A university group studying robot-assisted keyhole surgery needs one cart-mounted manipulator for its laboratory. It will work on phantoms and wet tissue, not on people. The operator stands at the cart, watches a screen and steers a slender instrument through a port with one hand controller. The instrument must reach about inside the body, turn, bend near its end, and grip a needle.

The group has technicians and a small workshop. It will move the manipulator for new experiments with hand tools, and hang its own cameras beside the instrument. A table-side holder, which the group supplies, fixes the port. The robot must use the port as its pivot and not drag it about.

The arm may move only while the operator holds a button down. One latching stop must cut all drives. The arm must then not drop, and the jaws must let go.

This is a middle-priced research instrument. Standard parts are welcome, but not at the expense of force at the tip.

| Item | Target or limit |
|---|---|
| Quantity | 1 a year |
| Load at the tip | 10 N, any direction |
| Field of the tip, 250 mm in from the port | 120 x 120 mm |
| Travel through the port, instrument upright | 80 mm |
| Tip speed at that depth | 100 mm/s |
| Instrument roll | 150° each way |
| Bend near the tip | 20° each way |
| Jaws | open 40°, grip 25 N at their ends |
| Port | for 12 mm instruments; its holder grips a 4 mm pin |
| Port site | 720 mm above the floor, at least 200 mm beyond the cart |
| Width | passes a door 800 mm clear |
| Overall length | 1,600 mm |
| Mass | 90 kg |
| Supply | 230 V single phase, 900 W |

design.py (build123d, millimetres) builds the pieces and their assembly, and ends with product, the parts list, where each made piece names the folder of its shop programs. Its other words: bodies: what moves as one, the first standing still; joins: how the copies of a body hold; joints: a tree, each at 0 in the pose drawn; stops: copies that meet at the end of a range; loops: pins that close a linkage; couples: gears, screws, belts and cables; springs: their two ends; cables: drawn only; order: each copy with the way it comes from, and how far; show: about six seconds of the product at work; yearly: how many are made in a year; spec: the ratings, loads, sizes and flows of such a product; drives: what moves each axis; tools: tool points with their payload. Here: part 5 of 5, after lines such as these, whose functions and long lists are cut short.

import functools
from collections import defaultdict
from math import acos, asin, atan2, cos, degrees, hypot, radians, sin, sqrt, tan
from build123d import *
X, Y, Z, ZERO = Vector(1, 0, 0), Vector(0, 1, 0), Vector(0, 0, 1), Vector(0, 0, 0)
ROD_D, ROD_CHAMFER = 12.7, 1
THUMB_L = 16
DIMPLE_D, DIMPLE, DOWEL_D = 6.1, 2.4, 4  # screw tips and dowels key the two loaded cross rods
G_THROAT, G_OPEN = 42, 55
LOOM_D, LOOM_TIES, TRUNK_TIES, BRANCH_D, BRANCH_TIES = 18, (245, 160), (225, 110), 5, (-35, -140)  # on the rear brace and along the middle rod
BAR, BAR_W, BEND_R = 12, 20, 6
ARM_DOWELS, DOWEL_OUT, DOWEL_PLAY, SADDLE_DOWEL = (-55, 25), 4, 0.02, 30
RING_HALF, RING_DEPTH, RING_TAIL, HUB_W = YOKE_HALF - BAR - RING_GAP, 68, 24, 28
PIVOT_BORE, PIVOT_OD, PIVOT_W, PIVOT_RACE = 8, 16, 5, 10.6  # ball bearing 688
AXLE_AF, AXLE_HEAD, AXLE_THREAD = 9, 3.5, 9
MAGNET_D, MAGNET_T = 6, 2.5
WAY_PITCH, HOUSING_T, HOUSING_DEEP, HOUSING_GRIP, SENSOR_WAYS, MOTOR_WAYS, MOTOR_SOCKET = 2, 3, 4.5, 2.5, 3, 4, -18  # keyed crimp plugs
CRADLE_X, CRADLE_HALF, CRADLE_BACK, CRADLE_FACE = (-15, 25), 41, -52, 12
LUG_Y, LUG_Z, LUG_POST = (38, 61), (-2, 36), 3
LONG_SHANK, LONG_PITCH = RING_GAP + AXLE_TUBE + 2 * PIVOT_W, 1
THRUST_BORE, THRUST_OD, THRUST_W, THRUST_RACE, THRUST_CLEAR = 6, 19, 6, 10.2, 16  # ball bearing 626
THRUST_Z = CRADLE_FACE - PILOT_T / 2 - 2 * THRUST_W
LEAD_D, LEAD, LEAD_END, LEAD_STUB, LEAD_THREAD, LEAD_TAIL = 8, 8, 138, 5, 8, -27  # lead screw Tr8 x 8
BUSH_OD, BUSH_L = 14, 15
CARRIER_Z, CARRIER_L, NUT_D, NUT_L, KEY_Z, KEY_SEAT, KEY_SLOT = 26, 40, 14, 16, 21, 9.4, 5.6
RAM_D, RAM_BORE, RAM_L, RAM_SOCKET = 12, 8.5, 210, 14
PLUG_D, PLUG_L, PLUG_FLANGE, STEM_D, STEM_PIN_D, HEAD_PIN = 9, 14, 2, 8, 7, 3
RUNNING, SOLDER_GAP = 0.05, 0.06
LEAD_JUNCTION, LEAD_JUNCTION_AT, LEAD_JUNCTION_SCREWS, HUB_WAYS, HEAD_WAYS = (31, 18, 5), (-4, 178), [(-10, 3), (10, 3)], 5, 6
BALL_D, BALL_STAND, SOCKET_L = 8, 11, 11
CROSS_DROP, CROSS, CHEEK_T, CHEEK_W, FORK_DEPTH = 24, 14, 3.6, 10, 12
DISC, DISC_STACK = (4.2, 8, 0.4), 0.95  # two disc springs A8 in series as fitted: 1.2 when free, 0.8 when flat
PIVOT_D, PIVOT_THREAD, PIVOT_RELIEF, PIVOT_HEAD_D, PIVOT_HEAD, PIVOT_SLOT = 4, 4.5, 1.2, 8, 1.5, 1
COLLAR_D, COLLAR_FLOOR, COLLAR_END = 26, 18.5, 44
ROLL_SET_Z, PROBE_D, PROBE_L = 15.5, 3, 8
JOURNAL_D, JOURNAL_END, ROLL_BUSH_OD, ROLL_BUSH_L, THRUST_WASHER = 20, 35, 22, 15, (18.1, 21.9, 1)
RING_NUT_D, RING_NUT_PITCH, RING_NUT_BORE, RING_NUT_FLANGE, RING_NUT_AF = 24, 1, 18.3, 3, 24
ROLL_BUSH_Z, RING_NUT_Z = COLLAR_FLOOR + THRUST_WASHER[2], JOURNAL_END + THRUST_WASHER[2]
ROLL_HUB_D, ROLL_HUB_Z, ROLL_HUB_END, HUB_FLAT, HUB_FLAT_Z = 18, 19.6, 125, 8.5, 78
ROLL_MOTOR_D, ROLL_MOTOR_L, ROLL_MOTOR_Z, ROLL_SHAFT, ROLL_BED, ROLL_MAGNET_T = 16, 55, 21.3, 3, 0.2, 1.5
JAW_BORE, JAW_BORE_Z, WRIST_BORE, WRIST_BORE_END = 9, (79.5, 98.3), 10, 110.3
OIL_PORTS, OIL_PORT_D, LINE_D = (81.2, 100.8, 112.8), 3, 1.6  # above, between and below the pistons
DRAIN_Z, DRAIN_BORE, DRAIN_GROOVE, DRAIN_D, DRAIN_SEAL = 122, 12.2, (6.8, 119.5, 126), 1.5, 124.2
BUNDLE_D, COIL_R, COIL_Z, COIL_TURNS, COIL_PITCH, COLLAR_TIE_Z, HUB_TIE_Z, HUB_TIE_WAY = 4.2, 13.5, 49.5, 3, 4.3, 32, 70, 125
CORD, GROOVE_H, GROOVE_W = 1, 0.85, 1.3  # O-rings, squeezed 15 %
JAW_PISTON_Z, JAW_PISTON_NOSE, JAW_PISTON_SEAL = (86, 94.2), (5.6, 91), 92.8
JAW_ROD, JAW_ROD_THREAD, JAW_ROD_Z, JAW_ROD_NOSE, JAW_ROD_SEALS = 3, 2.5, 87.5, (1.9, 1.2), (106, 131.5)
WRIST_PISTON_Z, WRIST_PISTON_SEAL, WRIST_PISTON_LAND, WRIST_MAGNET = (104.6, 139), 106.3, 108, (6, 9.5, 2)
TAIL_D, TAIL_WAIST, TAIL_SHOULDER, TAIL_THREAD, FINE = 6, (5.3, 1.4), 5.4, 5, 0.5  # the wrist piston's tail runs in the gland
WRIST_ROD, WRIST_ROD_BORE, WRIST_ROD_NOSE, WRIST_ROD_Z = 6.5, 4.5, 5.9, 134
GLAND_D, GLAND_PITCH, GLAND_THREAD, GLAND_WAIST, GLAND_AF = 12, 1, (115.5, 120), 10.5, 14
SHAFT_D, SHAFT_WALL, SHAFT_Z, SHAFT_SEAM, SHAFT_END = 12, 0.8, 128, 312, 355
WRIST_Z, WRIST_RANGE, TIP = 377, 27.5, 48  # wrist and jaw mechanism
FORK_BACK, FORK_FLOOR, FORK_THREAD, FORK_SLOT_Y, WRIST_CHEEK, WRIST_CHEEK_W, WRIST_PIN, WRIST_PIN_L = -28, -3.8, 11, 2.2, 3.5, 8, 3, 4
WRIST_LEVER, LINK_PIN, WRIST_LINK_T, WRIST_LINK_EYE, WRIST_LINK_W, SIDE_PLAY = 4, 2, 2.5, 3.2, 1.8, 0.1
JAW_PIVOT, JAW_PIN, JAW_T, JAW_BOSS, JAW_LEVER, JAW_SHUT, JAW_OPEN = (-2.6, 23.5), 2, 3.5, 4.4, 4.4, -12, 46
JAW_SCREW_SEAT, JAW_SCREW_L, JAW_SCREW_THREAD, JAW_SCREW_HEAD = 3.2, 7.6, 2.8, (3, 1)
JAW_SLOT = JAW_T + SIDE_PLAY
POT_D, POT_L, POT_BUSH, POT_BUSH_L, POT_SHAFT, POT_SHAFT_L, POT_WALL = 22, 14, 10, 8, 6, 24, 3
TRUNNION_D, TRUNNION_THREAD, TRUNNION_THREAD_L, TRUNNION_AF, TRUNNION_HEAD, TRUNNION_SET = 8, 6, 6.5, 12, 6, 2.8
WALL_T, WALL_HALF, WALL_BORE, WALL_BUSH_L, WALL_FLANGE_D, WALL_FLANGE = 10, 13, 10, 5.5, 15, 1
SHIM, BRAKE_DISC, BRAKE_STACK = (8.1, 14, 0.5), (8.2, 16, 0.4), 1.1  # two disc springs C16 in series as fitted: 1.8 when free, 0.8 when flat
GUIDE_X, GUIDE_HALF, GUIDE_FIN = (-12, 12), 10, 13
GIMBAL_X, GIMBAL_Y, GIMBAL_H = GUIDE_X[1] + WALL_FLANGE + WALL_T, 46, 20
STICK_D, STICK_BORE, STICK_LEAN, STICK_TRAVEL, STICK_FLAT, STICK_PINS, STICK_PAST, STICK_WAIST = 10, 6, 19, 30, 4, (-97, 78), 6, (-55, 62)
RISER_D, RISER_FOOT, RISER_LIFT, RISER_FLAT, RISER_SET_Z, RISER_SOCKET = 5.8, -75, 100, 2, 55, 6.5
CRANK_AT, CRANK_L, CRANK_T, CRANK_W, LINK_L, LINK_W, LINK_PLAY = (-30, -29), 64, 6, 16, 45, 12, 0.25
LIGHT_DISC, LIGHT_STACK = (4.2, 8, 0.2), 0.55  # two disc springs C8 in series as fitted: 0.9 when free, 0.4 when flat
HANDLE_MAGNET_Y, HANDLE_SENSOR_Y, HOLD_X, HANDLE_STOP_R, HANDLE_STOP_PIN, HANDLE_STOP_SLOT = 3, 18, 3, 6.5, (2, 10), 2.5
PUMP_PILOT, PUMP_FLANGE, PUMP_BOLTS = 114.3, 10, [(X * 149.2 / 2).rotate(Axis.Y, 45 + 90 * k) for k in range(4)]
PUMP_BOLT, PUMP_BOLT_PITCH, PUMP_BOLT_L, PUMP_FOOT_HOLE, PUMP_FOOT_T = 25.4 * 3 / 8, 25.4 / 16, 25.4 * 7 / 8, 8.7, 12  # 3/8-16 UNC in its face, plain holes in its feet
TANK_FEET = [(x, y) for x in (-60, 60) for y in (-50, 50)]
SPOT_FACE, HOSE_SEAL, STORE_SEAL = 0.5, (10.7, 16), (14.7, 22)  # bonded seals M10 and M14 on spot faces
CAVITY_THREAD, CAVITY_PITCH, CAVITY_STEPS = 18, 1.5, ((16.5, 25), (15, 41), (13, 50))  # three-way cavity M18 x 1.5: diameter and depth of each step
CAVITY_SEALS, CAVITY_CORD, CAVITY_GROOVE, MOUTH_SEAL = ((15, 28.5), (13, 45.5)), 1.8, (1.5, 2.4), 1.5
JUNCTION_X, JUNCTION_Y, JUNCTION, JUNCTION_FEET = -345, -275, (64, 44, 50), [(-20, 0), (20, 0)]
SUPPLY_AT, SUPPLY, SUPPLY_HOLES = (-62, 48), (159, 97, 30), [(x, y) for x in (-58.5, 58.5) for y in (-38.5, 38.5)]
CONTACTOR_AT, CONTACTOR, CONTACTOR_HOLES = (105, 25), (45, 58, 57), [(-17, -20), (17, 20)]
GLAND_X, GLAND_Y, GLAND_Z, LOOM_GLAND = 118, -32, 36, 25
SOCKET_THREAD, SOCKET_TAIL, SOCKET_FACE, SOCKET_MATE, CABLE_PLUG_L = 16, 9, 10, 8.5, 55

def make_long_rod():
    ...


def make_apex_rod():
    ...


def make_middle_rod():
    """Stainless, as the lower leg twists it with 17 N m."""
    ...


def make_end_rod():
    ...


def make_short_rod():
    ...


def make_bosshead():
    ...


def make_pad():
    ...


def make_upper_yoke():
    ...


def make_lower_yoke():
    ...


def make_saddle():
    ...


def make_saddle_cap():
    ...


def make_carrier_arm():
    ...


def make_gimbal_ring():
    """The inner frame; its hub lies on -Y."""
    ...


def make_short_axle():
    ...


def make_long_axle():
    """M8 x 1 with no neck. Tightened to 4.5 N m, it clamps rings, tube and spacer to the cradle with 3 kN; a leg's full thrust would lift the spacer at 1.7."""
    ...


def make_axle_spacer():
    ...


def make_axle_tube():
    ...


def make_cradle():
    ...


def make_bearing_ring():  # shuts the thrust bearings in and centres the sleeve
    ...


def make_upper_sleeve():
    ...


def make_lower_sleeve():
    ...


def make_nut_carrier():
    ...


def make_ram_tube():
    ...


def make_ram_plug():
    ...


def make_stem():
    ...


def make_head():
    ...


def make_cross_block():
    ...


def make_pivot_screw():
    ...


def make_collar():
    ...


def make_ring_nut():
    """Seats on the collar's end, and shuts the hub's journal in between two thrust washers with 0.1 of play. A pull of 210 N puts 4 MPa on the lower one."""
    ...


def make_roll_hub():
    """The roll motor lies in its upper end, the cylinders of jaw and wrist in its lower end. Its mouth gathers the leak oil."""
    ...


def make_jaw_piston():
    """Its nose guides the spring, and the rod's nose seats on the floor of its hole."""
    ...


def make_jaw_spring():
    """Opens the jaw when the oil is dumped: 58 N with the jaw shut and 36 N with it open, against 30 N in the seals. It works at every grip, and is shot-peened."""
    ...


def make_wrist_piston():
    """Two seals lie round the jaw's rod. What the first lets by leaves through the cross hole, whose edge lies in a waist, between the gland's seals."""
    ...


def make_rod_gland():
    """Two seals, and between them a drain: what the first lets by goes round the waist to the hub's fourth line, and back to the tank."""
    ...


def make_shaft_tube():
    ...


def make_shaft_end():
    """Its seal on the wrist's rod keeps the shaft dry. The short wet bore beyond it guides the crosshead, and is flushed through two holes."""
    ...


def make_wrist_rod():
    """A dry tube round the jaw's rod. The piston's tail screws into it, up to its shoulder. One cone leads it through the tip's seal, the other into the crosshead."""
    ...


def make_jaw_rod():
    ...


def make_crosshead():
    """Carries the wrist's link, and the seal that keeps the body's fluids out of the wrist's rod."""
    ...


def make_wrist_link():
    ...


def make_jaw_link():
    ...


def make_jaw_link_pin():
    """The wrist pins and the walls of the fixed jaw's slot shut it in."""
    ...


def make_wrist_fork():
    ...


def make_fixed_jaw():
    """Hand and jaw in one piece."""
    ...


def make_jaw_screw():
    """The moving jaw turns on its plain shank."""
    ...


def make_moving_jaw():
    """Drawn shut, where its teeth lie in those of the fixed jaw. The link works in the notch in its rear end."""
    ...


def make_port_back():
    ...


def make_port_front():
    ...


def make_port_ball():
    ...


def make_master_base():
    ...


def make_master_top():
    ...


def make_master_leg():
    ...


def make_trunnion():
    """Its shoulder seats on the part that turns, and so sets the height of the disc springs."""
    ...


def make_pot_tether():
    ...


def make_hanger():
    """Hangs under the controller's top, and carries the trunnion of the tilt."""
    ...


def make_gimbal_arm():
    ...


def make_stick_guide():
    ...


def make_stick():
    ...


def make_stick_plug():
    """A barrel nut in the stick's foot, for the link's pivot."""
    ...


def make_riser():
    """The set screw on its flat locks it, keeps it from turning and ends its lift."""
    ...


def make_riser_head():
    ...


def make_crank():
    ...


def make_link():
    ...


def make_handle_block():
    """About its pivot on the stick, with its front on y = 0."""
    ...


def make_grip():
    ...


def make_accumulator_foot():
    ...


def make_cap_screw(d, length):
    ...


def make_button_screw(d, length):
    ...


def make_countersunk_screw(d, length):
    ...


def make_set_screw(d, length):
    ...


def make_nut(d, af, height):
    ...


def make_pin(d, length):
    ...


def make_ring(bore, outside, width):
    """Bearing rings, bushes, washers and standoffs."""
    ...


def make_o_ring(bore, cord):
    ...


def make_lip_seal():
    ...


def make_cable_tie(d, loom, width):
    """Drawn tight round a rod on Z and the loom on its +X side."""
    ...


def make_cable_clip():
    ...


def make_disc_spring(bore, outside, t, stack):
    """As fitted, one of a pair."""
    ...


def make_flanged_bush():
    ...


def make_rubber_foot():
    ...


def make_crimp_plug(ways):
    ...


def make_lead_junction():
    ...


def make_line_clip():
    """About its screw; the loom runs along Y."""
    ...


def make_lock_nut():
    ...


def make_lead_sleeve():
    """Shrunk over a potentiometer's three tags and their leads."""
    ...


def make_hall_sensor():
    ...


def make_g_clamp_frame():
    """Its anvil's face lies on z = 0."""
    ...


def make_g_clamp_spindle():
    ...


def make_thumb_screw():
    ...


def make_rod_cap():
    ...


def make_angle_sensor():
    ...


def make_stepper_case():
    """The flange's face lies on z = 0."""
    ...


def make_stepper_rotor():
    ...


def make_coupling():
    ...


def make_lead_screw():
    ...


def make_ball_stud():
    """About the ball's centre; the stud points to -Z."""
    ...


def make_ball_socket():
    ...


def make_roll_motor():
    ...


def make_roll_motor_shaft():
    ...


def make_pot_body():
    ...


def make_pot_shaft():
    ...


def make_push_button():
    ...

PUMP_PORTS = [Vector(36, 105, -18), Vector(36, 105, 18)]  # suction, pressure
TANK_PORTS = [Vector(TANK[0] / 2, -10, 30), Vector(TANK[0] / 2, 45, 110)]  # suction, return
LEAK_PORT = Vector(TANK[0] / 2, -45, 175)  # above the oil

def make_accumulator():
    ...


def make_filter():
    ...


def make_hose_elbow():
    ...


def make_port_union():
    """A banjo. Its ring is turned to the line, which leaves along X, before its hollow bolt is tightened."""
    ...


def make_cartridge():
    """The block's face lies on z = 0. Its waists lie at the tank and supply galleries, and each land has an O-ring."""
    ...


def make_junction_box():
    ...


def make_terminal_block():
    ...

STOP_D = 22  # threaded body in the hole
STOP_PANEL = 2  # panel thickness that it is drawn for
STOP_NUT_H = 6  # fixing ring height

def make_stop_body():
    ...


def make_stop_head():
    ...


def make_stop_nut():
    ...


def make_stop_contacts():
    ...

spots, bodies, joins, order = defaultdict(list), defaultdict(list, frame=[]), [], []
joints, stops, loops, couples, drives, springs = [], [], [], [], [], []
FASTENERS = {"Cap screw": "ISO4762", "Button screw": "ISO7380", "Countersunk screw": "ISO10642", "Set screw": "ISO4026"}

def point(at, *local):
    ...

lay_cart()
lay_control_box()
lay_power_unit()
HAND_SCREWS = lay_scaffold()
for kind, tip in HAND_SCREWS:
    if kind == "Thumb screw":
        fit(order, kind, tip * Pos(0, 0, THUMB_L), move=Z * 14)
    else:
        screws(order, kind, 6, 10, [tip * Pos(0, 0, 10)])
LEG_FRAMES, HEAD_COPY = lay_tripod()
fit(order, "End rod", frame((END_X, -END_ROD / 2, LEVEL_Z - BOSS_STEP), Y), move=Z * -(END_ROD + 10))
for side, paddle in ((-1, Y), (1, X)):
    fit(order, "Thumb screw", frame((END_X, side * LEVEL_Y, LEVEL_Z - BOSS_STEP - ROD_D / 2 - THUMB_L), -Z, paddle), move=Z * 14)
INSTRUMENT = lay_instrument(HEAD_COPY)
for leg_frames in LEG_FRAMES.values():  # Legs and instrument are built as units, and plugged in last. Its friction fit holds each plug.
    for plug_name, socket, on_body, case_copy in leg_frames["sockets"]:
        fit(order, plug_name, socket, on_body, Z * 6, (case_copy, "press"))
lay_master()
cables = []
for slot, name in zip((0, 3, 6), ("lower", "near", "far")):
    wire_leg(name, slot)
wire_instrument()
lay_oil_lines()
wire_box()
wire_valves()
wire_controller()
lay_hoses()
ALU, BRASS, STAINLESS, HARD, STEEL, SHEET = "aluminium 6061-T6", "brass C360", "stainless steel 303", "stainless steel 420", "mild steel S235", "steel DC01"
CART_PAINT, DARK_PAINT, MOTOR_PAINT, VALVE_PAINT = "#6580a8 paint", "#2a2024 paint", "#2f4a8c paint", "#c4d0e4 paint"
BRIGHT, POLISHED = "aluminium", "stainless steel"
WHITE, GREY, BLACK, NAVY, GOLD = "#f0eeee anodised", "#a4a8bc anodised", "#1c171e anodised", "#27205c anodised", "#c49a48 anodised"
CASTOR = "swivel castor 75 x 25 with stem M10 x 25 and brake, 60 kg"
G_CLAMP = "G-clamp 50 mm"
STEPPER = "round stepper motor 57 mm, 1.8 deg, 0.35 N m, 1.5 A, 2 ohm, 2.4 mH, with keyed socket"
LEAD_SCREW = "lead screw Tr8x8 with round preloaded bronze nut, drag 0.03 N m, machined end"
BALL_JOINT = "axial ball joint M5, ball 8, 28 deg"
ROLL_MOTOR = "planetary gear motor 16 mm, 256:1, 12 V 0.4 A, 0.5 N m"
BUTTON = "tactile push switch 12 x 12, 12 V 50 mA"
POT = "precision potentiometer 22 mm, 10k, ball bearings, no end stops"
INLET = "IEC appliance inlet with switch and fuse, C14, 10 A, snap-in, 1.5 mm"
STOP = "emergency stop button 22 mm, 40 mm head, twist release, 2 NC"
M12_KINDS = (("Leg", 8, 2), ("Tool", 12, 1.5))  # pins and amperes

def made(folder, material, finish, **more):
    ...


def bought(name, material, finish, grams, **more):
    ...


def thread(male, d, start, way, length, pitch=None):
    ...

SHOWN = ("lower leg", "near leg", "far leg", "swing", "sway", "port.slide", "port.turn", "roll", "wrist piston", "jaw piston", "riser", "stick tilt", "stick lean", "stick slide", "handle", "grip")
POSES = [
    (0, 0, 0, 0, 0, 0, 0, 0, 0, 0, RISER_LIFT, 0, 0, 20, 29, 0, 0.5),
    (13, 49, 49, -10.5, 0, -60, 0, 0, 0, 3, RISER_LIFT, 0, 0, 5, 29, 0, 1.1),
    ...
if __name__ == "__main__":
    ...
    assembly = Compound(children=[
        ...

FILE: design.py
        *[at * make_cartridge() for at in spots["Proportional valve"]],  # Proportional valve
        *[at * make_cartridge() for at in spots["Low-pressure valve"]],  # Low-pressure valve
        *[at * make_cartridge() for at in spots["Relief valve"]],  # Relief valve
        *[at * make_cartridge() for at in spots["Dump valve"]],  # Dump valve
        *[at * make_ring(18.7, 26, MOUTH_SEAL) for at in spots["Bonded seal"]],  # Bonded seal
        *[at * make_o_ring(CAVITY_SEALS[0][0] - 2 * CAVITY_GROOVE[0], CAVITY_CORD) for at in spots["Upper valve seal"]],  # Upper valve seal
        *[at * make_o_ring(CAVITY_SEALS[1][0] - 2 * CAVITY_GROOVE[0], CAVITY_CORD) for at in spots["Lower valve seal"]],  # Lower valve seal
        *[at * make_accumulator_foot() for at in spots["Accumulator foot"]],  # Accumulator foot
        *[at * make_filter() for at in spots["Filter"]],  # Filter
        *[at * make_hose_elbow() for at in spots["Hose elbow"]],  # Hose elbow
        *[at * make_ring(*STORE_SEAL, MOUTH_SEAL) for at in spots["Accumulator seal"]],  # Accumulator seal
        *[at * make_accumulator() for at in spots["Accumulator"]],  # Accumulator
        *[at * make_junction_box() for at in spots["Junction box"]],  # Junction box
        *[at * make_cap_screw(8, 30) for at in spots["Cap screw M8x30"]],  # Cap screw M8x30
        *[at * make_cap_screw(6, 30) for at in spots["Cap screw M6x30"]],  # Cap screw M6x30
        *[at * make_cap_screw(5, 25) for at in spots["Cap screw M5x25"]],  # Cap screw M5x25
        *[at * make_ring(8.4, 16, 1.6) for at in spots["Foot washer"]],  # Foot washer
        *[at * make_nut(8, 13, 6.8) for at in spots["Foot nut"]],  # Foot nut
        *[at * make_cap_screw(8, 45) for at in spots["Cap screw M8x45"]],  # Cap screw M8x45
        *[at * make_stop_body() for at in spots["Stop button"]],  # Stop button
        *[at * make_stop_head() for at in spots["Stop head"]],  # Stop head
        *[at * make_stop_nut() for at in spots["Stop button nut"]],  # Stop button nut
        *[at * make_stop_contacts() for at in spots["Stop contacts"]],  # Stop contacts
        *[at * make_pad() for at in spots["Pad"]],  # Pad
        *[at * make_long_rod() for at in spots["Long rod"]],  # Long rod
        *[at * make_g_clamp_frame() for at in spots["G-clamp frame"]],  # G-clamp frame
        *[at * make_g_clamp_spindle() for at in spots["G-clamp spindle"]],  # G-clamp spindle
        *[at * make_bosshead() for at in spots["Bright bosshead"]],  # Bright bosshead
        *[at * make_bosshead() for at in spots["Black bosshead"]],  # Black bosshead
        *[at * make_rod_cap() for at in spots["Rod cap"]],  # Rod cap
        *[at * make_cable_tie(ROD_D, LOOM_D, 3.6) for at in spots["Cable tie"]],  # Cable tie
        *[at * make_cable_tie(ROD_D, BRANCH_D, 2.5) for at in spots["Branch tie"]],  # Branch tie
        *[at * make_cable_tie(COLLAR_D, BUNDLE_D, 2.5) for at in spots["Collar tie"]],  # Collar tie
        *[at * make_cable_tie(ROLL_HUB_D, BUNDLE_D, 2.5) for at in spots["Hub tie"]],  # Hub tie
        *[at * make_short_rod() for at in spots["Short rod"]],  # Short rod
        *[at * make_carrier_arm() for at in spots["Carrier arm"]],  # Carrier arm
        *[at * make_pin(DOWEL_D, 16) for at in spots["Arm dowel"]],  # Arm dowel
        *[at * make_apex_rod() for at in spots["Apex rod"]],  # Apex rod
        *[at * make_middle_rod() for at in spots["Middle rod"]],  # Middle rod
        *[at * make_set_screw(6, 16) for at in spots["Set screw M6x16"]],  # Set screw M6x16
        *[at * make_thumb_screw() for at in spots["Thumb screw"]],  # Thumb screw
        *[at * make_set_screw(6, 10) for at in spots["Set screw M6x10"]],  # Set screw M6x10
        *[at * make_gimbal_ring() for at in spots["Gimbal ring"]],  # Gimbal ring
        *[at * make_ring(PIVOT_RACE + 0.4, PIVOT_OD, PIVOT_W) for at in spots["Bearing 688 outer"]],  # Bearing 688 outer
        *[at * make_ring(PIVOT_BORE, PIVOT_RACE, PIVOT_W) for at in spots["Bearing 688 inner"]],  # Bearing 688 inner
        *[at * make_cradle() for at in spots["Cradle"]],  # Cradle
        *[at * make_pin(LUG_POST, 26) for at in spots["Loom post"]],  # Loom post
        *[at * make_ring(THRUST_RACE + 0.4, THRUST_OD, THRUST_W) for at in spots["Bearing 626 outer"]],  # Bearing 626 outer
        *[at * make_ring(THRUST_BORE, THRUST_RACE, THRUST_W) for at in spots["Bearing 626 inner"]],  # Bearing 626 inner
        *[at * make_bearing_ring() for at in spots["Bearing ring"]],  # Bearing ring
        *[at * make_lead_screw() for at in spots["Lead screw"]],  # Lead screw
        *[at * make_ring(LEAD_D + 0.06, NUT_D - 0.06, NUT_L) for at in spots["Lead nut"]],  # Lead nut
        *[at * make_lock_nut() for at in spots["Lock nut"]],  # Lock nut
        *[at * make_nut_carrier() for at in spots["Nut carrier"]],  # Nut carrier
        *[at * make_ram_tube() for at in spots["Ram tube"]],  # Ram tube
        *[at * make_stem() for at in spots["Stem"]],  # Stem
        *[at * make_lower_sleeve() for at in spots["Lower sleeve"]],  # Lower sleeve
        *[at * make_line_clip() for at in spots["Line clip"]],  # Line clip
        *[at * make_lead_junction() for at in spots["Lead junction"]],  # Lead junction
        *[at * make_button_screw(3, 8) for at in spots["Button screw M3x8"]],  # Button screw M3x8
        *[at * make_crimp_plug(HUB_WAYS) for at in spots["Hub plug"]],  # Hub plug
        *[at * make_crimp_plug(HEAD_WAYS) for at in spots["Head plug"]],  # Head plug
        *[at * make_crimp_plug(MOTOR_WAYS) for at in spots["Motor plug"]],  # Motor plug
        *[at * make_crimp_plug(SENSOR_WAYS) for at in spots["Sensor plug"]],  # Sensor plug
        *[at * make_cap_screw(3, 4) for at in spots["Cap screw M3x4"]],  # Cap screw M3x4
        *[at * make_cap_screw(4, 35) for at in spots["Cap screw M4x35"]],  # Cap screw M4x35

        *[at * make_coupling() for at in spots["Coupling"]],  # Coupling
        *[at * make_stepper_case() for at in spots["Stepper case"]],  # Stepper case
        *[at * make_stepper_rotor() for at in spots["Stepper rotor"]],  # Stepper rotor
        *[at * make_button_screw(4, 10) for at in spots["Button screw M4x10"]],  # Button screw M4x10
        *[at * make_axle_spacer() for at in spots["Axle spacer"]],  # Axle spacer
        *[at * make_axle_tube() for at in spots["Axle tube"]],  # Axle tube
        *[at * make_long_axle() for at in spots["Long axle"]],  # Long axle
        *[at * make_pin(MAGNET_D, MAGNET_T) for at in spots["Sensor magnet"]],  # Sensor magnet
        *[at * make_angle_sensor() for at in spots["Angle sensor"]],  # Angle sensor
        *[at * make_button_screw(3, 10) for at in spots["Button screw M3x10"]],  # Button screw M3x10
        *[at * make_lower_yoke() for at in spots["Lower yoke"]],  # Lower yoke
        *[at * make_short_axle() for at in spots["Short axle"]],  # Short axle
        *[at * make_head() for at in spots["Head"]],  # Head
        *[at * make_pin(HEAD_PIN, 24) for at in spots["Head pin"]],  # Head pin
        *[at * make_ball_stud() for at in spots["Ball stud"]],  # Ball stud
        *[at * make_ball_socket() for at in spots["Ball socket"]],  # Ball socket
        *[at * make_ram_plug() for at in spots["Ram plug"]],  # Ram plug
        *[at * make_upper_sleeve() for at in spots["Upper sleeve"]],  # Upper sleeve
        *[at * make_ring(RAM_D + RUNNING, BUSH_OD + 0.04, BUSH_L) for at in spots["Ram bush"]],  # Ram bush
        *[at * make_upper_yoke() for at in spots["Upper yoke"]],  # Upper yoke
        *[at * make_pin(DOWEL_D, SADDLE_DOWEL) for at in spots["Saddle dowel"]],  # Saddle dowel
        *[at * make_saddle() for at in spots["Saddle"]],  # Saddle
        *[at * make_cap_screw(5, 30) for at in spots["Cap screw M5x30"]],  # Cap screw M5x30
        *[at * make_saddle_cap() for at in spots["Saddle cap"]],  # Saddle cap
        *[at * make_cap_screw(5, 50) for at in spots["Cap screw M5x50"]],  # Cap screw M5x50
        *[at * make_end_rod() for at in spots["End rod"]],  # End rod
        *[at * make_fixed_jaw() for at in spots["Fixed jaw"]],  # Fixed jaw
        *[at * make_moving_jaw() for at in spots["Moving jaw"]],  # Moving jaw
        *[at * make_jaw_link() for at in spots["Jaw link"]],  # Jaw link
        *[at * make_jaw_link_pin() for at in spots["Jaw link pin"]],  # Jaw link pin
        *[at * make_jaw_rod() for at in spots["Jaw rod"]],  # Jaw rod
        *[at * make_jaw_screw() for at in spots["Jaw screw"]],  # Jaw screw
        *[at * make_wrist_link() for at in spots["Wrist link"]],  # Wrist link
        *[at * make_pin(LINK_PIN, 6) for at in spots["Link pin"]],  # Link pin
        *[at * make_wrist_fork() for at in spots["Wrist fork"]],  # Wrist fork
        *[at * make_pin(WRIST_PIN, WRIST_PIN_L) for at in spots["Wrist pin"]],  # Wrist pin
        *[at * make_wrist_rod() for at in spots["Wrist rod"]],  # Wrist rod
        *[at * make_crosshead() for at in spots["Crosshead"]],  # Crosshead
        *[at * make_pin(LINK_PIN, 5) for at in spots["Crosshead pin"]],  # Crosshead pin
        *[at * make_o_ring(JAW_ROD - 0.2, CORD) for at in spots["Jaw rod seal"]],  # Jaw rod seal
        *[at * make_shaft_tube() for at in spots["Shaft tube"]],  # Shaft tube
        *[at * make_shaft_end() for at in spots["Shaft end"]],  # Shaft end
        *[at * make_rod_gland() for at in spots["Rod gland"]],  # Rod gland
        *[at * make_o_ring(TAIL_D - 0.2, CORD) for at in spots["Wrist rod seal"]],  # Wrist rod seal
        *[at * make_o_ring(GLAND_WAIST - 0.2, CORD) for at in spots["Drain seal"]],  # Drain seal
        *[at * make_o_ring(WRIST_ROD - 0.2, CORD) for at in spots["Tip seal"]],  # Tip seal
        *[at * make_wrist_piston() for at in spots["Wrist piston"]],  # Wrist piston
        *[at * make_ring(*WRIST_MAGNET) for at in spots["Wrist magnet"]],  # Wrist magnet
        *[at * make_o_ring(WRIST_BORE - 1.8, CORD) for at in spots["Wrist piston seal"]],  # Wrist piston seal
        *[at * make_jaw_piston() for at in spots["Jaw piston"]],  # Jaw piston
        *[at * make_o_ring(JAW_BORE - 1.8, CORD) for at in spots["Jaw piston seal"]],  # Jaw piston seal
        *[at * make_jaw_spring() for at in spots["Jaw spring"]],  # Jaw spring
        *[at * make_roll_hub() for at in spots["Roll hub"]],  # Roll hub
        *[at * make_ring(*THRUST_WASHER) for at in spots["Thrust washer"]],  # Thrust washer
        *[at * make_ring_nut() for at in spots["Ring nut"]],  # Ring nut
        *[at * make_port_union() for at in spots["Port union"]],  # Port union
        *[at * make_button_screw(OIL_PORT_D, 3) for at in spots["Bleed screw"]],  # Bleed screw
        *[at * make_hall_sensor() for at in spots["Hall sensor"]],  # Hall sensor
        *[at * make_roll_motor() for at in spots["Roll motor"]],  # Roll motor
        *[at * make_roll_motor_shaft() for at in spots["Roll motor shaft"]],  # Roll motor shaft
        *[at * make_ring(6, ROLL_MOTOR_D + 0.3, ROLL_MAGNET_T) for at in spots["Roll magnet"]],  # Roll magnet
        *[at * make_collar() for at in spots["Collar"]],  # Collar
        *[at * make_ring(JOURNAL_D + 0.03, ROLL_BUSH_OD + 0.04, ROLL_BUSH_L) for at in spots["Roll bush"]],  # Roll bush
        *[at * make_pin(PROBE_D, PROBE_L - 0.5) for at in spots["Roll probe"]],  # Roll probe
        *[at * make_set_screw(3, 10) for at in spots["Set screw M3x10"]],  # Set screw M3x10
        *[at * make_cross_block() for at in spots["Cross block"]],  # Cross block
        *[at * make_disc_spring(*DISC, DISC_STACK) for at in spots["Disc spring"]],  # Disc spring
        *[at * make_pivot_screw() for at in spots["Pivot screw"]],  # Pivot screw
        *[at * make_port_back() for at in spots["Port back"]],  # Port back
        *[at * make_pin(4, 26) for at in spots["Holder pin"]],  # Holder pin
        *[at * make_port_ball() for at in spots["Port ball"]],  # Port ball
        *[at * make_lip_seal() for at in spots["Port seal"]],  # Port seal
        *[at * make_port_front() for at in spots["Port front"]],  # Port front
        *[at * make_button_screw(3, 20) for at in spots["Button screw M3x20"]],  # Button screw M3x20
        *[at * make_stick_guide() for at in spots["Stick guide"]],  # Stick guide
        *[at * make_pot_body() for at in spots["Black pot"]],  # Black pot
        *[at * make_pot_shaft() for at in spots["Pot shaft"]],  # Pot shaft
        *[at * make_nut(POT_BUSH, 13, 2.5) for at in spots["Pot nut"]],  # Pot nut
        *[at * make_lead_sleeve() for at in spots["Lead sleeve"]],  # Lead sleeve
        *[at * make_crank() for at in spots["Crank"]],  # Crank
        *[at * make_set_screw(3, 6) for at in spots["Set screw M3x6"]],  # Set screw M3x6
        *[at * make_gimbal_arm() for at in spots["Gimbal arm"]],  # Gimbal arm
        *[at * make_pot_body() for at in spots["Blue pot"]],  # Blue pot
        *[at * make_flanged_bush() for at in spots["Flanged bush"]],  # Flanged bush
        *[at * make_trunnion() for at in spots["Trunnion"]],  # Trunnion
        *[at * make_disc_spring(*BRAKE_DISC, BRAKE_STACK) for at in spots["Brake spring"]],  # Brake spring
        *[at * make_ring(*SHIM) for at in spots["Shim"]],  # Shim
        *[at * make_pot_tether() for at in spots["Pot tether"]],  # Pot tether
        *[at * make_set_screw(3, 4) for at in spots["Set screw M3x4"]],  # Set screw M3x4
        *[at * make_master_top() for at in spots["Master top"]],  # Master top
        *[at * make_hanger() for at in spots["Hanger"]],  # Hanger
        *[at * make_countersunk_screw(4, 20) for at in spots["Countersunk screw M4x20"]],  # Countersunk screw M4x20
        *[at * make_stick() for at in spots["Stick"]],  # Stick
        *[at * make_stick_plug() for at in spots["Stick plug"]],  # Stick plug
        *[at * make_riser() for at in spots["Riser"]],  # Riser
        *[at * make_riser_head() for at in spots["Riser head"]],  # Riser head
        *[at * make_pin(*HANDLE_STOP_PIN) for at in spots["Handle stop"]],  # Handle stop
        *[at * make_set_screw(3, 3) for at in spots["Set screw M3x3"]],  # Set screw M3x3
        *[at * make_set_screw(4, 8) for at in spots["Drag screw"]],  # Drag screw
        *[at * make_link() for at in spots["Link"]],  # Link
        *[at * make_handle_block() for at in spots["Handle block"]],  # Handle block
        *[at * make_grip() for at in spots["Grip"]],  # Grip
        *[at * make_disc_spring(*LIGHT_DISC, LIGHT_STACK) for at in spots["Light disc spring"]],  # Light disc spring
        *[at * make_push_button() for at in spots["Jaw button"]],  # Jaw button
        *[at * make_push_button() for at in spots["Hold button"]],  # Hold button
        *[at * make_master_leg() for at in spots["Master leg"]],  # Master leg
        *[at * make_countersunk_screw(5, 20) for at in spots["Countersunk screw M5x20"]],  # Countersunk screw M5x20
        *[at * make_master_base() for at in spots["Master base"]],  # Master base
        *[at * make_cable_clip() for at in spots["Cable clip"]],  # Cable clip
        *[at * make_terminal_block() for at in spots["Terminal block"]],  # Terminal block
        *[at * make_button_screw(3, 25) for at in spots["Button screw M3x25"]],  # Button screw M3x25
        *[at * make_rubber_foot() for at in spots["Rubber foot"]],  # Rubber foot
    ])

product = {
    "name": "Cart-mounted surgical manipulator",
    "yearly": 1,
    "pieces": {
        "Top tray": made("top_tray", STEEL, CART_PAINT),
        "Lower tray": made("lower_tray", STEEL, CART_PAINT),
        "Cart leg": made("cart_leg", STEEL, CART_PAINT),
        "Foot plate": made("foot_plate", STEEL, CART_PAINT),
        "Shelf board": made("shelf_board", "plywood", "cherry"),
        "Long rod": made("long_rod", ALU, BRIGHT),
        "Apex rod": made("apex_rod", ALU, BRIGHT),
        "Middle rod": made("middle_rod", STAINLESS, POLISHED),
        "End rod": made("end_rod", ALU, BRIGHT),
        "Short rod": made("short_rod", ALU, BRIGHT),
        "Bright bosshead": made("bosshead", ALU, GREY),
        "Black bosshead": made("bosshead", ALU, BLACK),
        "Pad": made("pad", "beech", "beech"),
        "Upper yoke": made("upper_yoke", ALU, WHITE),
        "Lower yoke": made("lower_yoke", ALU, WHITE),
        "Saddle": made("saddle", ALU, BLACK),
        "Saddle cap": made("saddle_cap", ALU, BLACK),
        "Carrier arm": made("carrier_arm", ALU, NAVY),
        "Gimbal ring": made("gimbal_ring", ALU, BRIGHT, threads=[thread(False, 6, X * side * RING_HALF, X * -side, BAR) for side in (-1, 1)]),
        "Short axle": made("short_axle", STAINLESS, POLISHED, threads=[thread(True, 6, Z * -2, -Z, AXLE_THREAD - 2)]),
        "Long axle": made("long_axle", STAINLESS, POLISHED, threads=[thread(True, PIVOT_BORE, Z, -Z, AXLE_THREAD + 1, LONG_PITCH)]),
        "Axle spacer": made("axle_spacer", STAINLESS, POLISHED),
        "Axle tube": made("axle_tube", STAINLESS, POLISHED),
        "Cradle": made("cradle", ALU, GREY, threads=[thread(False, PIVOT_BORE, X * CRADLE_X[1], -X, AXLE_THREAD + 1, LONG_PITCH)]),
        "Bearing ring": made("bearing_ring", ALU, BRIGHT),
        "Upper sleeve": made("upper_sleeve", ALU, GOLD),
        "Lower sleeve": made("lower_sleeve", "acetal (POM)", "#efe6b8 plastic"),
        "Nut carrier": made("nut_carrier", BRASS, "brass"),
        "Ram tube": made("ram_tube", "stainless steel 304", POLISHED),
        "Ram plug": made("ram_plug", STAINLESS, POLISHED),
        "Stem": made("stem", HARD, POLISHED),
        "Head": made("head", ALU, BLACK),
        "Cross block": made("cross_block", BRASS, "brass", threads=[thread(False, 3, way * CROSS / 2, -way, PIVOT_THREAD + 0.9) for way in (X, Y, -X, -Y)]),
        "Pivot screw": made("pivot_screw", STAINLESS, POLISHED, threads=[thread(True, 3, Z * -PIVOT_RELIEF, -Z, PIVOT_THREAD - PIVOT_RELIEF)]),
        "Collar": made("collar", ALU, BRIGHT, threads=[thread(False, RING_NUT_D, Z * COLLAR_END, -Z, COLLAR_END - RING_NUT_Z, RING_NUT_PITCH)]),
        "Ring nut": made("ring_nut", BRASS, "brass", threads=[thread(True, RING_NUT_D, Z * (RING_NUT_Z + 0.8), Z, COLLAR_END - RING_NUT_Z - 0.8 - 1.5 * RING_NUT_PITCH, RING_NUT_PITCH)]),
        "Roll hub": made("roll_hub", BRASS, "brass", threads=[thread(False, GLAND_D, Z * GLAND_THREAD[1], -Z, GLAND_THREAD[1] - GLAND_THREAD[0] + 1.5, GLAND_PITCH)]),
        "Jaw piston": made("jaw_piston", BRASS, "brass", threads=[thread(False, JAW_ROD_THREAD, Z * JAW_PISTON_Z[1], -Z, JAW_PISTON_Z[1] - JAW_ROD_Z - 0.8)]),
        "Jaw spring": made("jaw_spring", "spring steel", "steel"),
        "Wrist piston": made("wrist_piston", STAINLESS, POLISHED, threads=[thread(True, TAIL_THREAD, Z * WRIST_PISTON_Z[1], -Z, WRIST_PISTON_Z[1] - WRIST_ROD_Z - 2 * FINE, FINE)]),
        "Rod gland": made("rod_gland", BRASS, "brass", threads=[thread(True, GLAND_D, Z * GLAND_THREAD[0], Z, GLAND_THREAD[1] - GLAND_THREAD[0], GLAND_PITCH)]),
        "Shaft tube": made("shaft_tube", BRASS, "brass"),
        "Shaft end": made("shaft_end", BRASS, "brass", threads=[thread(False, FORK_THREAD, Z * SHAFT_END, -Z, SHAFT_END - WRIST_Z - FORK_BACK + 1, FINE)]),
        "Wrist rod": made("wrist_rod", "stainless steel 304", POLISHED, threads=[thread(False, TAIL_THREAD, Z * WRIST_ROD_Z, Z, WRIST_PISTON_Z[1] - WRIST_ROD_Z + 2 * FINE, FINE)]),
        "Jaw rod": made("jaw_rod", HARD, POLISHED, threads=[thread(True, JAW_ROD_THREAD, Z * JAW_PISTON_Z[1], -Z, JAW_PISTON_Z[1] - JAW_ROD_Z - JAW_ROD_NOSE[1])]),
        "Crosshead": made("crosshead", STAINLESS, POLISHED),
        "Wrist link": made("wrist_link", "phosphor bronze", "phosphor bronze"),
        "Wrist fork": made("wrist_fork", "stainless steel 316", POLISHED, threads=[thread(True, FORK_THREAD, Z * FORK_BACK, Z, SHAFT_END - WRIST_Z - FORK_BACK - 1, FINE)]),
        "Fixed jaw": made("fixed_jaw", HARD, "blackened steel", threads=[thread(False, JAW_PIN, (-JAW_SLOT / 2, *JAW_PIVOT), -X, 3.3)]),
        "Jaw screw": made("jaw_screw", STAINLESS, POLISHED, threads=[thread(True, JAW_PIN, Z * -JAW_SCREW_L, Z, JAW_SCREW_THREAD)]),
        "Moving jaw": made("moving_jaw", HARD, "blackened steel"),
        "Jaw link": made("jaw_link", HARD, POLISHED),
        "Jaw link pin": made("jaw_link_pin", HARD, POLISHED),
        "Port back": made("port_back", ALU, WHITE),
        "Port front": made("port_front", ALU, WHITE),
        "Port ball": made("port_ball", "acetal (POM)", "white plastic"),
        "Master base": made("master_base", ALU, BLACK),
        "Master top": made("master_top", ALU, BLACK),
        "Master leg": made("master_leg", ALU, BLACK),
        "Hanger": made("hanger", ALU, BLACK),
        "Trunnion": made("trunnion", STAINLESS, POLISHED, threads=[thread(True, TRUNNION_THREAD, Z * -1.5, -Z, TRUNNION_THREAD_L - 1.5)]),
        "Pot tether": made("pot_tether", "stainless spring steel 301", POLISHED),
        "Gimbal arm": made("gimbal_arm", ALU, BLACK, threads=[thread(False, TRUNNION_THREAD, Y * GIMBAL_Y, -Y, WALL_T)]),
        "Stick guide": made("stick_guide", ALU, BLACK, threads=[thread(False, TRUNNION_THREAD, X * GUIDE_X[1], -X, GUIDE_X[1] - STICK_D / 2)]),
        "Stick": made("stick", "stainless steel 304", POLISHED),
        "Stick plug": made("stick_plug", STAINLESS, POLISHED, threads=[thread(False, 3, Y * -RISER_D / 2, Y, RISER_D)]),
        "Riser": made("riser", STAINLESS, POLISHED),
        "Riser head": made("riser_head", STAINLESS, POLISHED, threads=[thread(False, 3, (0, -STICK_FLAT, STICK_PINS[1]), Y, STICK_FLAT + HANDLE_MAGNET_Y)]),
        "Crank": made("crank", ALU, NAVY, threads=[thread(False, 3, (CRANK_L, 0, 0), Z, CRANK_T)]),
        "Link": made("link", ALU, NAVY),
        "Handle block": made("handle_block", ALU, BRIGHT),
        "Grip": made("grip", ALU, GOLD, threads=[thread(False, TRUNNION_THREAD, ZERO, Z, TRUNNION_THREAD_L + 2)]),
        "Valve block": made("valve_block", ALU, BLACK),
        "Block bracket": made("block_bracket", "aluminium 5052-H32", BLACK),
        "Accumulator foot": made("accumulator_foot", BRASS, "brass"),
        "Control box": made("control_box", SHEET, DARK_PAINT),
        "Box lid": made("box_lid", SHEET, DARK_PAINT),
        "Control board": made("control_board", "FR4", "green plastic"),
        "Castor nut": {"bought": "ISO4032 M10"},
        "Foot nut": {"bought": "ISO4032 M8"},
        "Foot washer": {"bought": "ISO7089 M8"},
        "Lock nut": {"bought": "ISO7040 M6"},
        "Earth nut": {"bought": "ISO4032 M4"},
        "Clinch nut": {"bought": "CLINCH M5"},
        "Standoff": {"bought": "STANDOFF M3x8"},
        "Earth stud": {"bought": "STUD M4x10"},
        "Lid screw": {"bought": "TAPPING 3.5x9.5"},
        "Cable gland": {"bought": "GLAND M16"},
        "Rubber foot": {"bought": "FOOT 20x3"},
        "Bearing 688 outer": {"bought": "BEARING 688"},
        "Bearing 688 inner": {"bought": "BEARING 688"},
        "Bearing 626 outer": {"bought": "BEARING 626"},
        "Bearing 626 inner": {"bought": "BEARING 626"},
        "Loom post": {"bought": "ISO2338 3x26"},
        "Head pin": {"bought": "ISO2338 3x24"},
        "Wrist pin": {"bought": "ISO2338 3x4", "material": "stainless steel 316"},
        "Holder pin": {"bought": "ISO2338 4x26"},
        "Arm dowel": {"bought": "ISO2338 4x16"},
        "Saddle dowel": {"bought": "ISO2338 4x30"},
        "Sensor magnet": bought("encoder disc magnet 6 x 2.5, magnetised across, neodymium", "neodymium", "nickel", 0.53),
        **{name: {"bought": f"ORING {size}", "material": "rubber NBR"} for name, size in (
            ("Jaw rod seal", "2.8x1"), ("Wrist rod seal", "5.8x1"), ("Tip seal", "6.3x1"), ("Drain seal", "10.3x1"), ("Jaw piston seal", "7.2x1"), ("Wrist piston seal", "8.2x1"),
            ("Upper valve seal", "12x1.8"), ("Lower valve seal", "10x1.8"))},
        **{name: bought(f"hardened dowel pin 2 m6 x {length}, stainless steel, ISO 8734", "hardened stainless steel 420, 52 HRC", POLISHED, 0.025 * length)
           for name, length in (("Link pin", 6), ("Crosshead pin", 5), ("Handle stop", HANDLE_STOP_PIN[1]))},
        "Castor fork": bought(CASTOR, "zinc steel", "zinc steel", 219, threads=[thread(True, 10, ZERO, Z, 25)]),
        "Castor wheel": bought(CASTOR, "rubber", "grey plastic", 101),
        "G-clamp frame": bought(G_CLAMP, "ductile iron", "zinc steel", 120, threads=[thread(False, 8, Z * G_OPEN, Z, 14)]),
        "G-clamp spindle": bought(G_CLAMP, "zinc steel", "zinc steel", 40, threads=[thread(True, 8, Z * 6, Z, 54)]),
        "Thumb screw": bought("thumb screw M6x16 with oval paddle", "zinc steel", "black plastic", 9, threads=[thread(True, 6, ZERO, -Z, THUMB_L)]),
        "Rod cap": bought("vinyl end cap for 12.7 mm rod", "TPE", "black plastic", 2),
        "Angle sensor": bought("absolute Hall angle sensor, 360 deg, 12 bit PWM, 5 V 10 mA, with keyed socket", "PBT-GF30", "light grey plastic", 6),
        "Stepper case": bought(STEPPER, "zinc steel", "#b9cfd8 paint", 340),
        "Stepper rotor": bought(STEPPER, "steel", POLISHED, 80),
        "Coupling": bought("beam coupling 19 x 25, bores 6.35 and 5, clamp type, 1 N m", "aluminium", "aluminium", 14),
        "Lead screw": bought(LEAD_SCREW, "stainless steel", POLISHED, 48, threads=[thread(True, 6, Z * THRUST_Z, -Z, LEAD_THREAD)]),
        "Lead nut": bought(LEAD_SCREW, "bronze", "brass", 14),
        "Ram bush": bought("wrapped composite bush 12 x 14 x 15", "mild steel strip with sintered bronze and PTFE lining", "tin-plated steel", 4.6),
        "Ball stud": bought(BALL_JOINT, "steel", "blackened steel", 5, threads=[thread(True, 5, Z * -BALL_STAND, -Z, 7)]),
        "Ball socket": bought(BALL_JOINT, "steel", "brass", 9, threads=[thread(True, 5, Z * SOCKET_L, Z, 9)]),
        "Disc spring": bought("disc spring DIN 2093 A, 8 x 4.2 x 0.4, 210 N", "spring steel 51CrV4", "blackened steel", 0.11, flexible=True),
        "Light disc spring": bought("disc spring DIN 2093 C, 8 x 4.2 x 0.2, 39 N", "spring steel 51CrV4", "blackened steel", 0.06, flexible=True),
        "Brake spring": bought("disc spring DIN 2093 C, 16 x 8.2 x 0.4, 154 N", "spring steel 51CrV4", "blackened steel", 0.47, flexible=True),
        "Shim": bought("shim ring 8 x 14 x 0.5, steel, DIN 988", "steel", "steel", 0.41),
        "Flanged bush": bought("polymer bush with flange, 8 x 10 x 5.5, dry running", "filled pa6 with solid lubricant", "dark grey plastic", 0.37),
        "Roll motor": bought(ROLL_MOTOR, "steel", POLISHED, 60),
        "Roll motor shaft": bought(ROLL_MOTOR, "steel", POLISHED, 0.7),
        "Roll bush": bought("polymer plain bush 20 x 22 x 15, dry running", "acetal (POM)", "grey plastic", 1.4),
        "Thrust washer": bought("polymer thrust washer 18 x 22 x 1, dry running", "acetal (POM)", "grey plastic", 0.17),
        "Roll probe": bought("absolute Hall angle probe 3 x 7.5, 360 deg, PWM, 5 V 10 mA, with lead", "epoxy", "black plastic", 0.1),
        "Hall sensor": bought("potted three-axis Hall position sensor 6 x 4 x 1.5, PWM, 5 V 10 mA, with lead", "epoxy", "black plastic", 0.1),
        "Roll magnet": bought("ring magnet 16.3 x 6 x 1.5, magnetised across, neodymium", "neodymium", "nickel", 2),
        "Wrist magnet": bought("ring magnet 9.5 x 6 x 2, magnetised along, neodymium", "neodymium", "nickel", 0.64),
        "Port union": bought("banjo union with sealing washers and ferrule for 1/16 inch tube, 250 bar, M3", "stainless steel", POLISHED, 1.2, threads=[thread(True, OIL_PORT_D, ZERO, -Z, 3)]),
        "Bleed screw": bought("sealing button screw M3x3 with an O-ring under its head, 400 bar", "stainless steel", POLISHED, 0.4, threads=[thread(True, OIL_PORT_D, ZERO, -Z, 3)]),
        "Port seal": bought("trocar lip seal for 12 mm instruments, 16.2 x 3, coated, drag 1.5 N", "silicone", "white plastic", 0.2),
        "Bonded seal": bought("bonded seal M18, 18.7 x 26 x 1.5, nitrile, 400 bar", "zinc steel", "zinc steel", 2.7),
        "Hose seal": bought("bonded seal M10, 10.7 x 16 x 1.5, nitrile, 400 bar", "zinc steel", "zinc steel", 0.9),
        "Accumulator seal": bought("bonded seal M14, 14.7 x 22 x 1.5, nitrile, 400 bar", "zinc steel", "zinc steel", 1.9),
        "Pump screw": bought("socket cap screw 3/8-16 UNC x 7/8", "zinc steel", "zinc steel", 19, threads=[thread(True, PUMP_BOLT, ZERO, -Z, PUMP_BOLT_L, PUMP_BOLT_PITCH)]),
        "Black pot": bought(POT, "aluminium", "black plastic", 16, threads=[thread(True, POT_BUSH, Z, Z, POT_BUSH_L - 1, 0.75)]),
        "Blue pot": bought(POT, "aluminium", "#2c48b0 plastic", 16, threads=[thread(True, POT_BUSH, Z, Z, POT_BUSH_L - 1, 0.75)]),
        "Pot shaft": bought(POT, "stainless steel", POLISHED, 7),
        "Pot nut": bought(POT, "nickel brass", "nickel", 1.5, threads=[thread(False, POT_BUSH, ZERO, Z, 2.5, 0.75)]),
        "Jaw button": bought(BUTTON, "PA6", "light grey plastic", 1.5),
        "Hold button": bought(BUTTON, "PA6", "black plastic", 1.5),
        "Pump motor": bought("NEMA 56C motor with feet, 230 V 550 W, with thermal cut-out", "steel", MOTOR_PAINT, 11000, threads=[thread(False, PUMP_BOLT, at, -Y, 14, PUMP_BOLT_PITCH) for at in PUMP_BOLTS]),
        "Gear pump": bought("gear pump 1.0 cm3, 200 bar, with its own relief valve set to 175 bar, coupling and bell housing for NEMA 56C", "aluminium", MOTOR_PAINT, 1900,
                            threads=[thread(False, 10, at, -X, 9, 1) for at in PUMP_PORTS]),
        "Tank": bought("oil tank 4 l with strainer, filler, two ports M10x1 and a leak oil port M5", "steel", MOTOR_PAINT, 2600,
                       threads=[*[thread(False, 8, (x, y, 0), Z, 12) for x, y in TANK_FEET], *[thread(False, 10, at, -X, 9, 1) for at in TANK_PORTS], thread(False, 5, LEAK_PORT, -X, 7)]),
        "Accumulator": bought("piston accumulator 0.3 l, 250 bar, M14x1.5", "steel", "#a01830 paint", 2400, threads=[thread(True, 14, ZERO, -Z, 11, 1.5)]),
        "Filter": bought("in-line oil filter 10 micron with bypass and check valve, 250 bar, M10x1", "zinc steel", "brass", 90, threads=[thread(True, 10, ZERO, -Z, 8, 1)]),
        "Hose union": bought("hydraulic hose union DN5, 250 bar, M10x1", "zinc steel", "zinc steel", 20, threads=[thread(True, 10, ZERO, -Z, 7, 1)]),
        "Hose elbow": bought("hydraulic hose elbow DN5, 250 bar, M10x1", "zinc steel", "brass", 65, threads=[thread(True, 10, ZERO, -Z, 8, 1)]),
        "Line union": bought("capillary union for 1/16 inch tube, 250 bar, M5", "brass", "brass", 4, threads=[thread(True, 5, ZERO, -Z, 5)]),
        "Screw plug": bought("socket pipe plug M10x1, 7 long", "zinc steel", "zinc steel", 3, threads=[thread(True, 10, ZERO, -Z, 7, 1)]),
        **{name: bought(f"{kind} cartridge valve M18x1.5, {rating}", "zinc steel", VALVE_PAINT, grams, threads=[thread(True, CAVITY_THREAD, ZERO, -Z, 11.5, CAVITY_PITCH)]) for name, kind, rating, grams in (
            ("Proportional valve", "proportional pressure-reducing and relieving poppet", "130 bar, coil 24 V 0.5 A", 210),
            ("Low-pressure valve", "proportional pressure-reducing and relieving poppet", "65 bar, coil 24 V 0.5 A", 210),
            ("Relief valve", "relief", "set to 160 bar", 170),
            ("Dump valve", "2/2", "open at rest, 250 bar, coil 24 V 0.5 A", 210))},
        "Junction box": bought("die-cast terminal box 64 x 44 x 50, 8 ways", "aluminium", "#6f8486 paint", 160, threads=[thread(False, 6, (x, y, 0), Z, 10) for x, y in JUNCTION_FEET]),
        "Power supply": bought("enclosed power supply 24 V 200 W, 8.4 A, compact, 159 x 97 x 30", "aluminium", "aluminium", 550, threads=[thread(False, 3, (x, y, 0), Z, 4) for x, y in SUPPLY_HOLES]),
        "Contactor": bought("motor contactor with overload relay 230 V 6 A, coil 24 V 0.15 A", "PA6 V0", "grey plastic", 230, threads=[thread(False, 3, (x, y, 0), Z, 6) for x, y in CONTACTOR_HOLES]),
        "Mains inlet": bought(INLET, "PA6", "black plastic", 27),
        "Earth lock washer": bought("toothed lock washer DIN 6798 A, M4", "spring steel", "zinc steel", 0.15),
        "Cable tie": bought("cable tie 3.6 x 140", "PA6", "white plastic", 0.6, flexible=True),
        **dict.fromkeys(("Branch tie", "Collar tie", "Hub tie"), bought("cable tie 2.5 x 140", "PA6", "white plastic", 0.3, flexible=True)),
        "Line clip": bought("P-clip for 6 mm, 8 wide, for M3", "PA6", "white plastic", 0.4),
        "Lead junction": bought("junction block with two keyed sockets, 5 and 6 ways, 2 mm pitch, 2 A", "PA6", "white plastic", 3),
        **{name: bought(f"keyed crimp plug, {ways} ways, 2 mm pitch, 2 A", "PA6", "white plastic", 0.3)
           for name, ways in (("Sensor plug", SENSOR_WAYS), ("Motor plug", MOTOR_WAYS), ("Hub plug", HUB_WAYS), ("Head plug", HEAD_WAYS))},
        **{f"{kind} socket": bought(f"M12 wall socket, A-coded, {pins} ways, fitted from the rear, 30 V {amps} A", "brass, nickel plated", "nickel", 20,
                                    threads=[thread(True, SOCKET_THREAD, ZERO, Z, SOCKET_FACE, 1.5), thread(False, 12, Z * SOCKET_FACE, -Z, SOCKET_MATE + 0.5, 1)]) for kind, pins, amps in M12_KINDS},
        **{f"{kind} plug": bought(f"straight M12 plug, A-coded, {pins} ways, 30 V {amps} A", "PA6", "black plastic", 23, threads=[thread(True, 12, ZERO, -Z, SOCKET_MATE, 1)])
           for kind, pins, amps in M12_KINDS},
        "Socket nut": bought("lock nut M16x1.5 for circular connector M12, 19 across flats", "brass, nickel plated", "nickel", 2.8, threads=[thread(False, SOCKET_THREAD, ZERO, Z, 3, 1.5)]),
        "Cable clip": bought("self-adhesive cable clip 19 x 19, for 9 mm", "PA6", "black plastic", 1.2),

        "Gland nut": bought("lock nut for cable gland M16x1.5", "PA6", "grey plastic", 2, threads=[thread(False, 16, ZERO, Z, 5, 1.5)]),
        "Loom gland": bought("cable gland M25x1.5 with multi-hole insert", "PA6", "grey plastic", 16, threads=[thread(True, LOOM_GLAND, ZERO, -Z, 8, 1.5)]),
        "Loom gland nut": bought("lock nut for cable gland M25x1.5", "PA6", "grey plastic", 3, threads=[thread(False, LOOM_GLAND, ZERO, Z, 6, 1.5)]),
        "Lead sleeve": bought("heat-shrink sleeve 12/4, 4.5 long", "HDPE", "black plastic", 0.2, flexible=True),
        "Pressure switch": bought("piston pressure switch M10x1, opens at 150 bar, shuts at 135, 42 V 4 A", "zinc steel", "zinc steel", 90, threads=[thread(True, 10, ZERO, -Z, 8, 1)]),
        "Drag screw": bought("set screw M4x8 with nylon tip and locking patch", "zinc steel", "zinc steel", 0.5, threads=[thread(True, 4, ZERO, -Z, 8)]),
        "Stop button": bought(STOP, "PA6", "black plastic", 14, threads=[thread(True, STOP_D, Z * -0.5, -Z, 12.5, 1.5)]),
        "Stop head": bought(STOP, "PA6", "red plastic", 14),
        "Stop button nut": bought(STOP, "PA6", "grey plastic", 4, threads=[thread(False, STOP_D, Z * -STOP_PANEL, -Z, STOP_NUT_H, 1.5)]),
        "Stop contacts": bought(STOP, "PA6", "grey plastic", 28),
        "Mains rocker": bought(INLET, "PC", "red plastic", 1.5),
        "Terminal block": bought("terminal block, 9 ways, 82 x 20 x 16, 250 V 6 A", "PA6", "black plastic", 24),
        **{name: {"bought": f"{FASTENERS[kind]} {size}", "finish": "zinc steel"} for name in spots for kind, _, size in [name.rpartition(" ")] if kind in FASTENERS},
    },
    "bodies": bodies,
    "joins": joins,
    "joints": joints,
    "stops": stops,
    "loops": loops,
    "couples": couples,
    "drives": drives,
    "springs": springs,
    "tools": [{"on": "Fixed jaw-1", "at": point(INSTRUMENT, 0, 0, WRIST_Z + TIP), "payload_kg": 1}],
    # Rails: 230 V mains, 10 A, through the inlet's fuse and switch. 24 V, 8.4 A, from the power supply, with a 7.5 A blade fuse. 24 V drive, 6 A at most,
    #   which passes the stop button's two contacts; its branch to the coils has a 3 A fuse. 12 V, 0.5 A, from the drive rail, and 5 V, 0.5 A, from converters on the board.
    # Three leg steppers, 1.5 A a phase, chopped from 24 V drive (1.2 A each at full power): a DRV8825 with a heat sink each; plugs near, lower and far, pins 1 to 4; a twisted pair for each phase.
    #   Each leg's leads leave the box by an M12 socket of 8 pins, 2 A, and end in keyed plugs at the stepper and the two sensors.
    # Six gimbal sensors, 5 V: A0 to A5 of the first controller; the same plugs, pins 5 to 10; three cores each in the loom. They give the legs' lengths to 0.5 mm
    #   at power-up and after a stop, and show a lost step.
    # Roll motor, 12 V, 0.4 A: L293D. Swing, sway, roll and wrist sensors, 5 V, all absolute: D2, D3, D4 and A4 of the second controller; tool plug and its M12 socket,
    #   eight cores to the junction on the lower sleeve, and from there the hub's plug (motor, wrist) and the head's plug (roll, sway, swing).
    # Wrist, bias, jaw and dump valves, 24 V, 0.5 A each: a MOSFET and a diode each; valve plug, by the junction box.
    # Pump motor, 230 V, 4 A: the contactor, whose coil, 24 V, 0.15 A, has the fifth MOSFET; three cores through the gland.
    #   The pressure switch lies in the coil's feed, and stops the pump while the accumulator is charged; pressure plug, a pair.
    # Four potentiometers, the handle's sensor and the jaw button, 5 V: A0 to A3, A5 and D12 of the second controller. Hold button: D9 of the first and A6 of the second.
    #   Controller plug, the pale blue cable.
    # Stop button: the stop terminal. It cuts steppers, roll motor, valves and pump, and the dump valve opens: the jaw's spring then opens the jaw,
    #   and the wrist goes limp. There is no brake and no fan.
    "cables": cables,
    "order": order,
    "show": [{"move": dict(zip(SHOWN, pose)), "seconds": seconds} for *pose, seconds in POSES],
    "spec": {
        "grams": 70000,
        "volts": 230,
        "watts": 900,
        "loads": [{"on": "Fixed jaw-1", "newtons": 10}, {"in": "Valve block-1", "bar": 160}, {"in": "Roll hub-1", "bar": 130}],
        "flows": [
            {"of": "oil", "bar": bar, "bore": 0.5, "in": point(INSTRUMENT, 0, HUB_FLAT + 1, z), "out": point(INSTRUMENT, 0, 3.5 - HUB_FLAT, z)} for z, bar in zip(OIL_PORTS, (65, 65, 130))
        ] + [{"of": "oil", "bar": 1, "bore": 0.2, "in": point(INSTRUMENT, 0, (TAIL_D + DRAIN_GROOVE[0]) / 4, DRAIN_Z), "out": point(INSTRUMENT, 0, HUB_FLAT + 1, DRAIN_Z)}],
    },
}
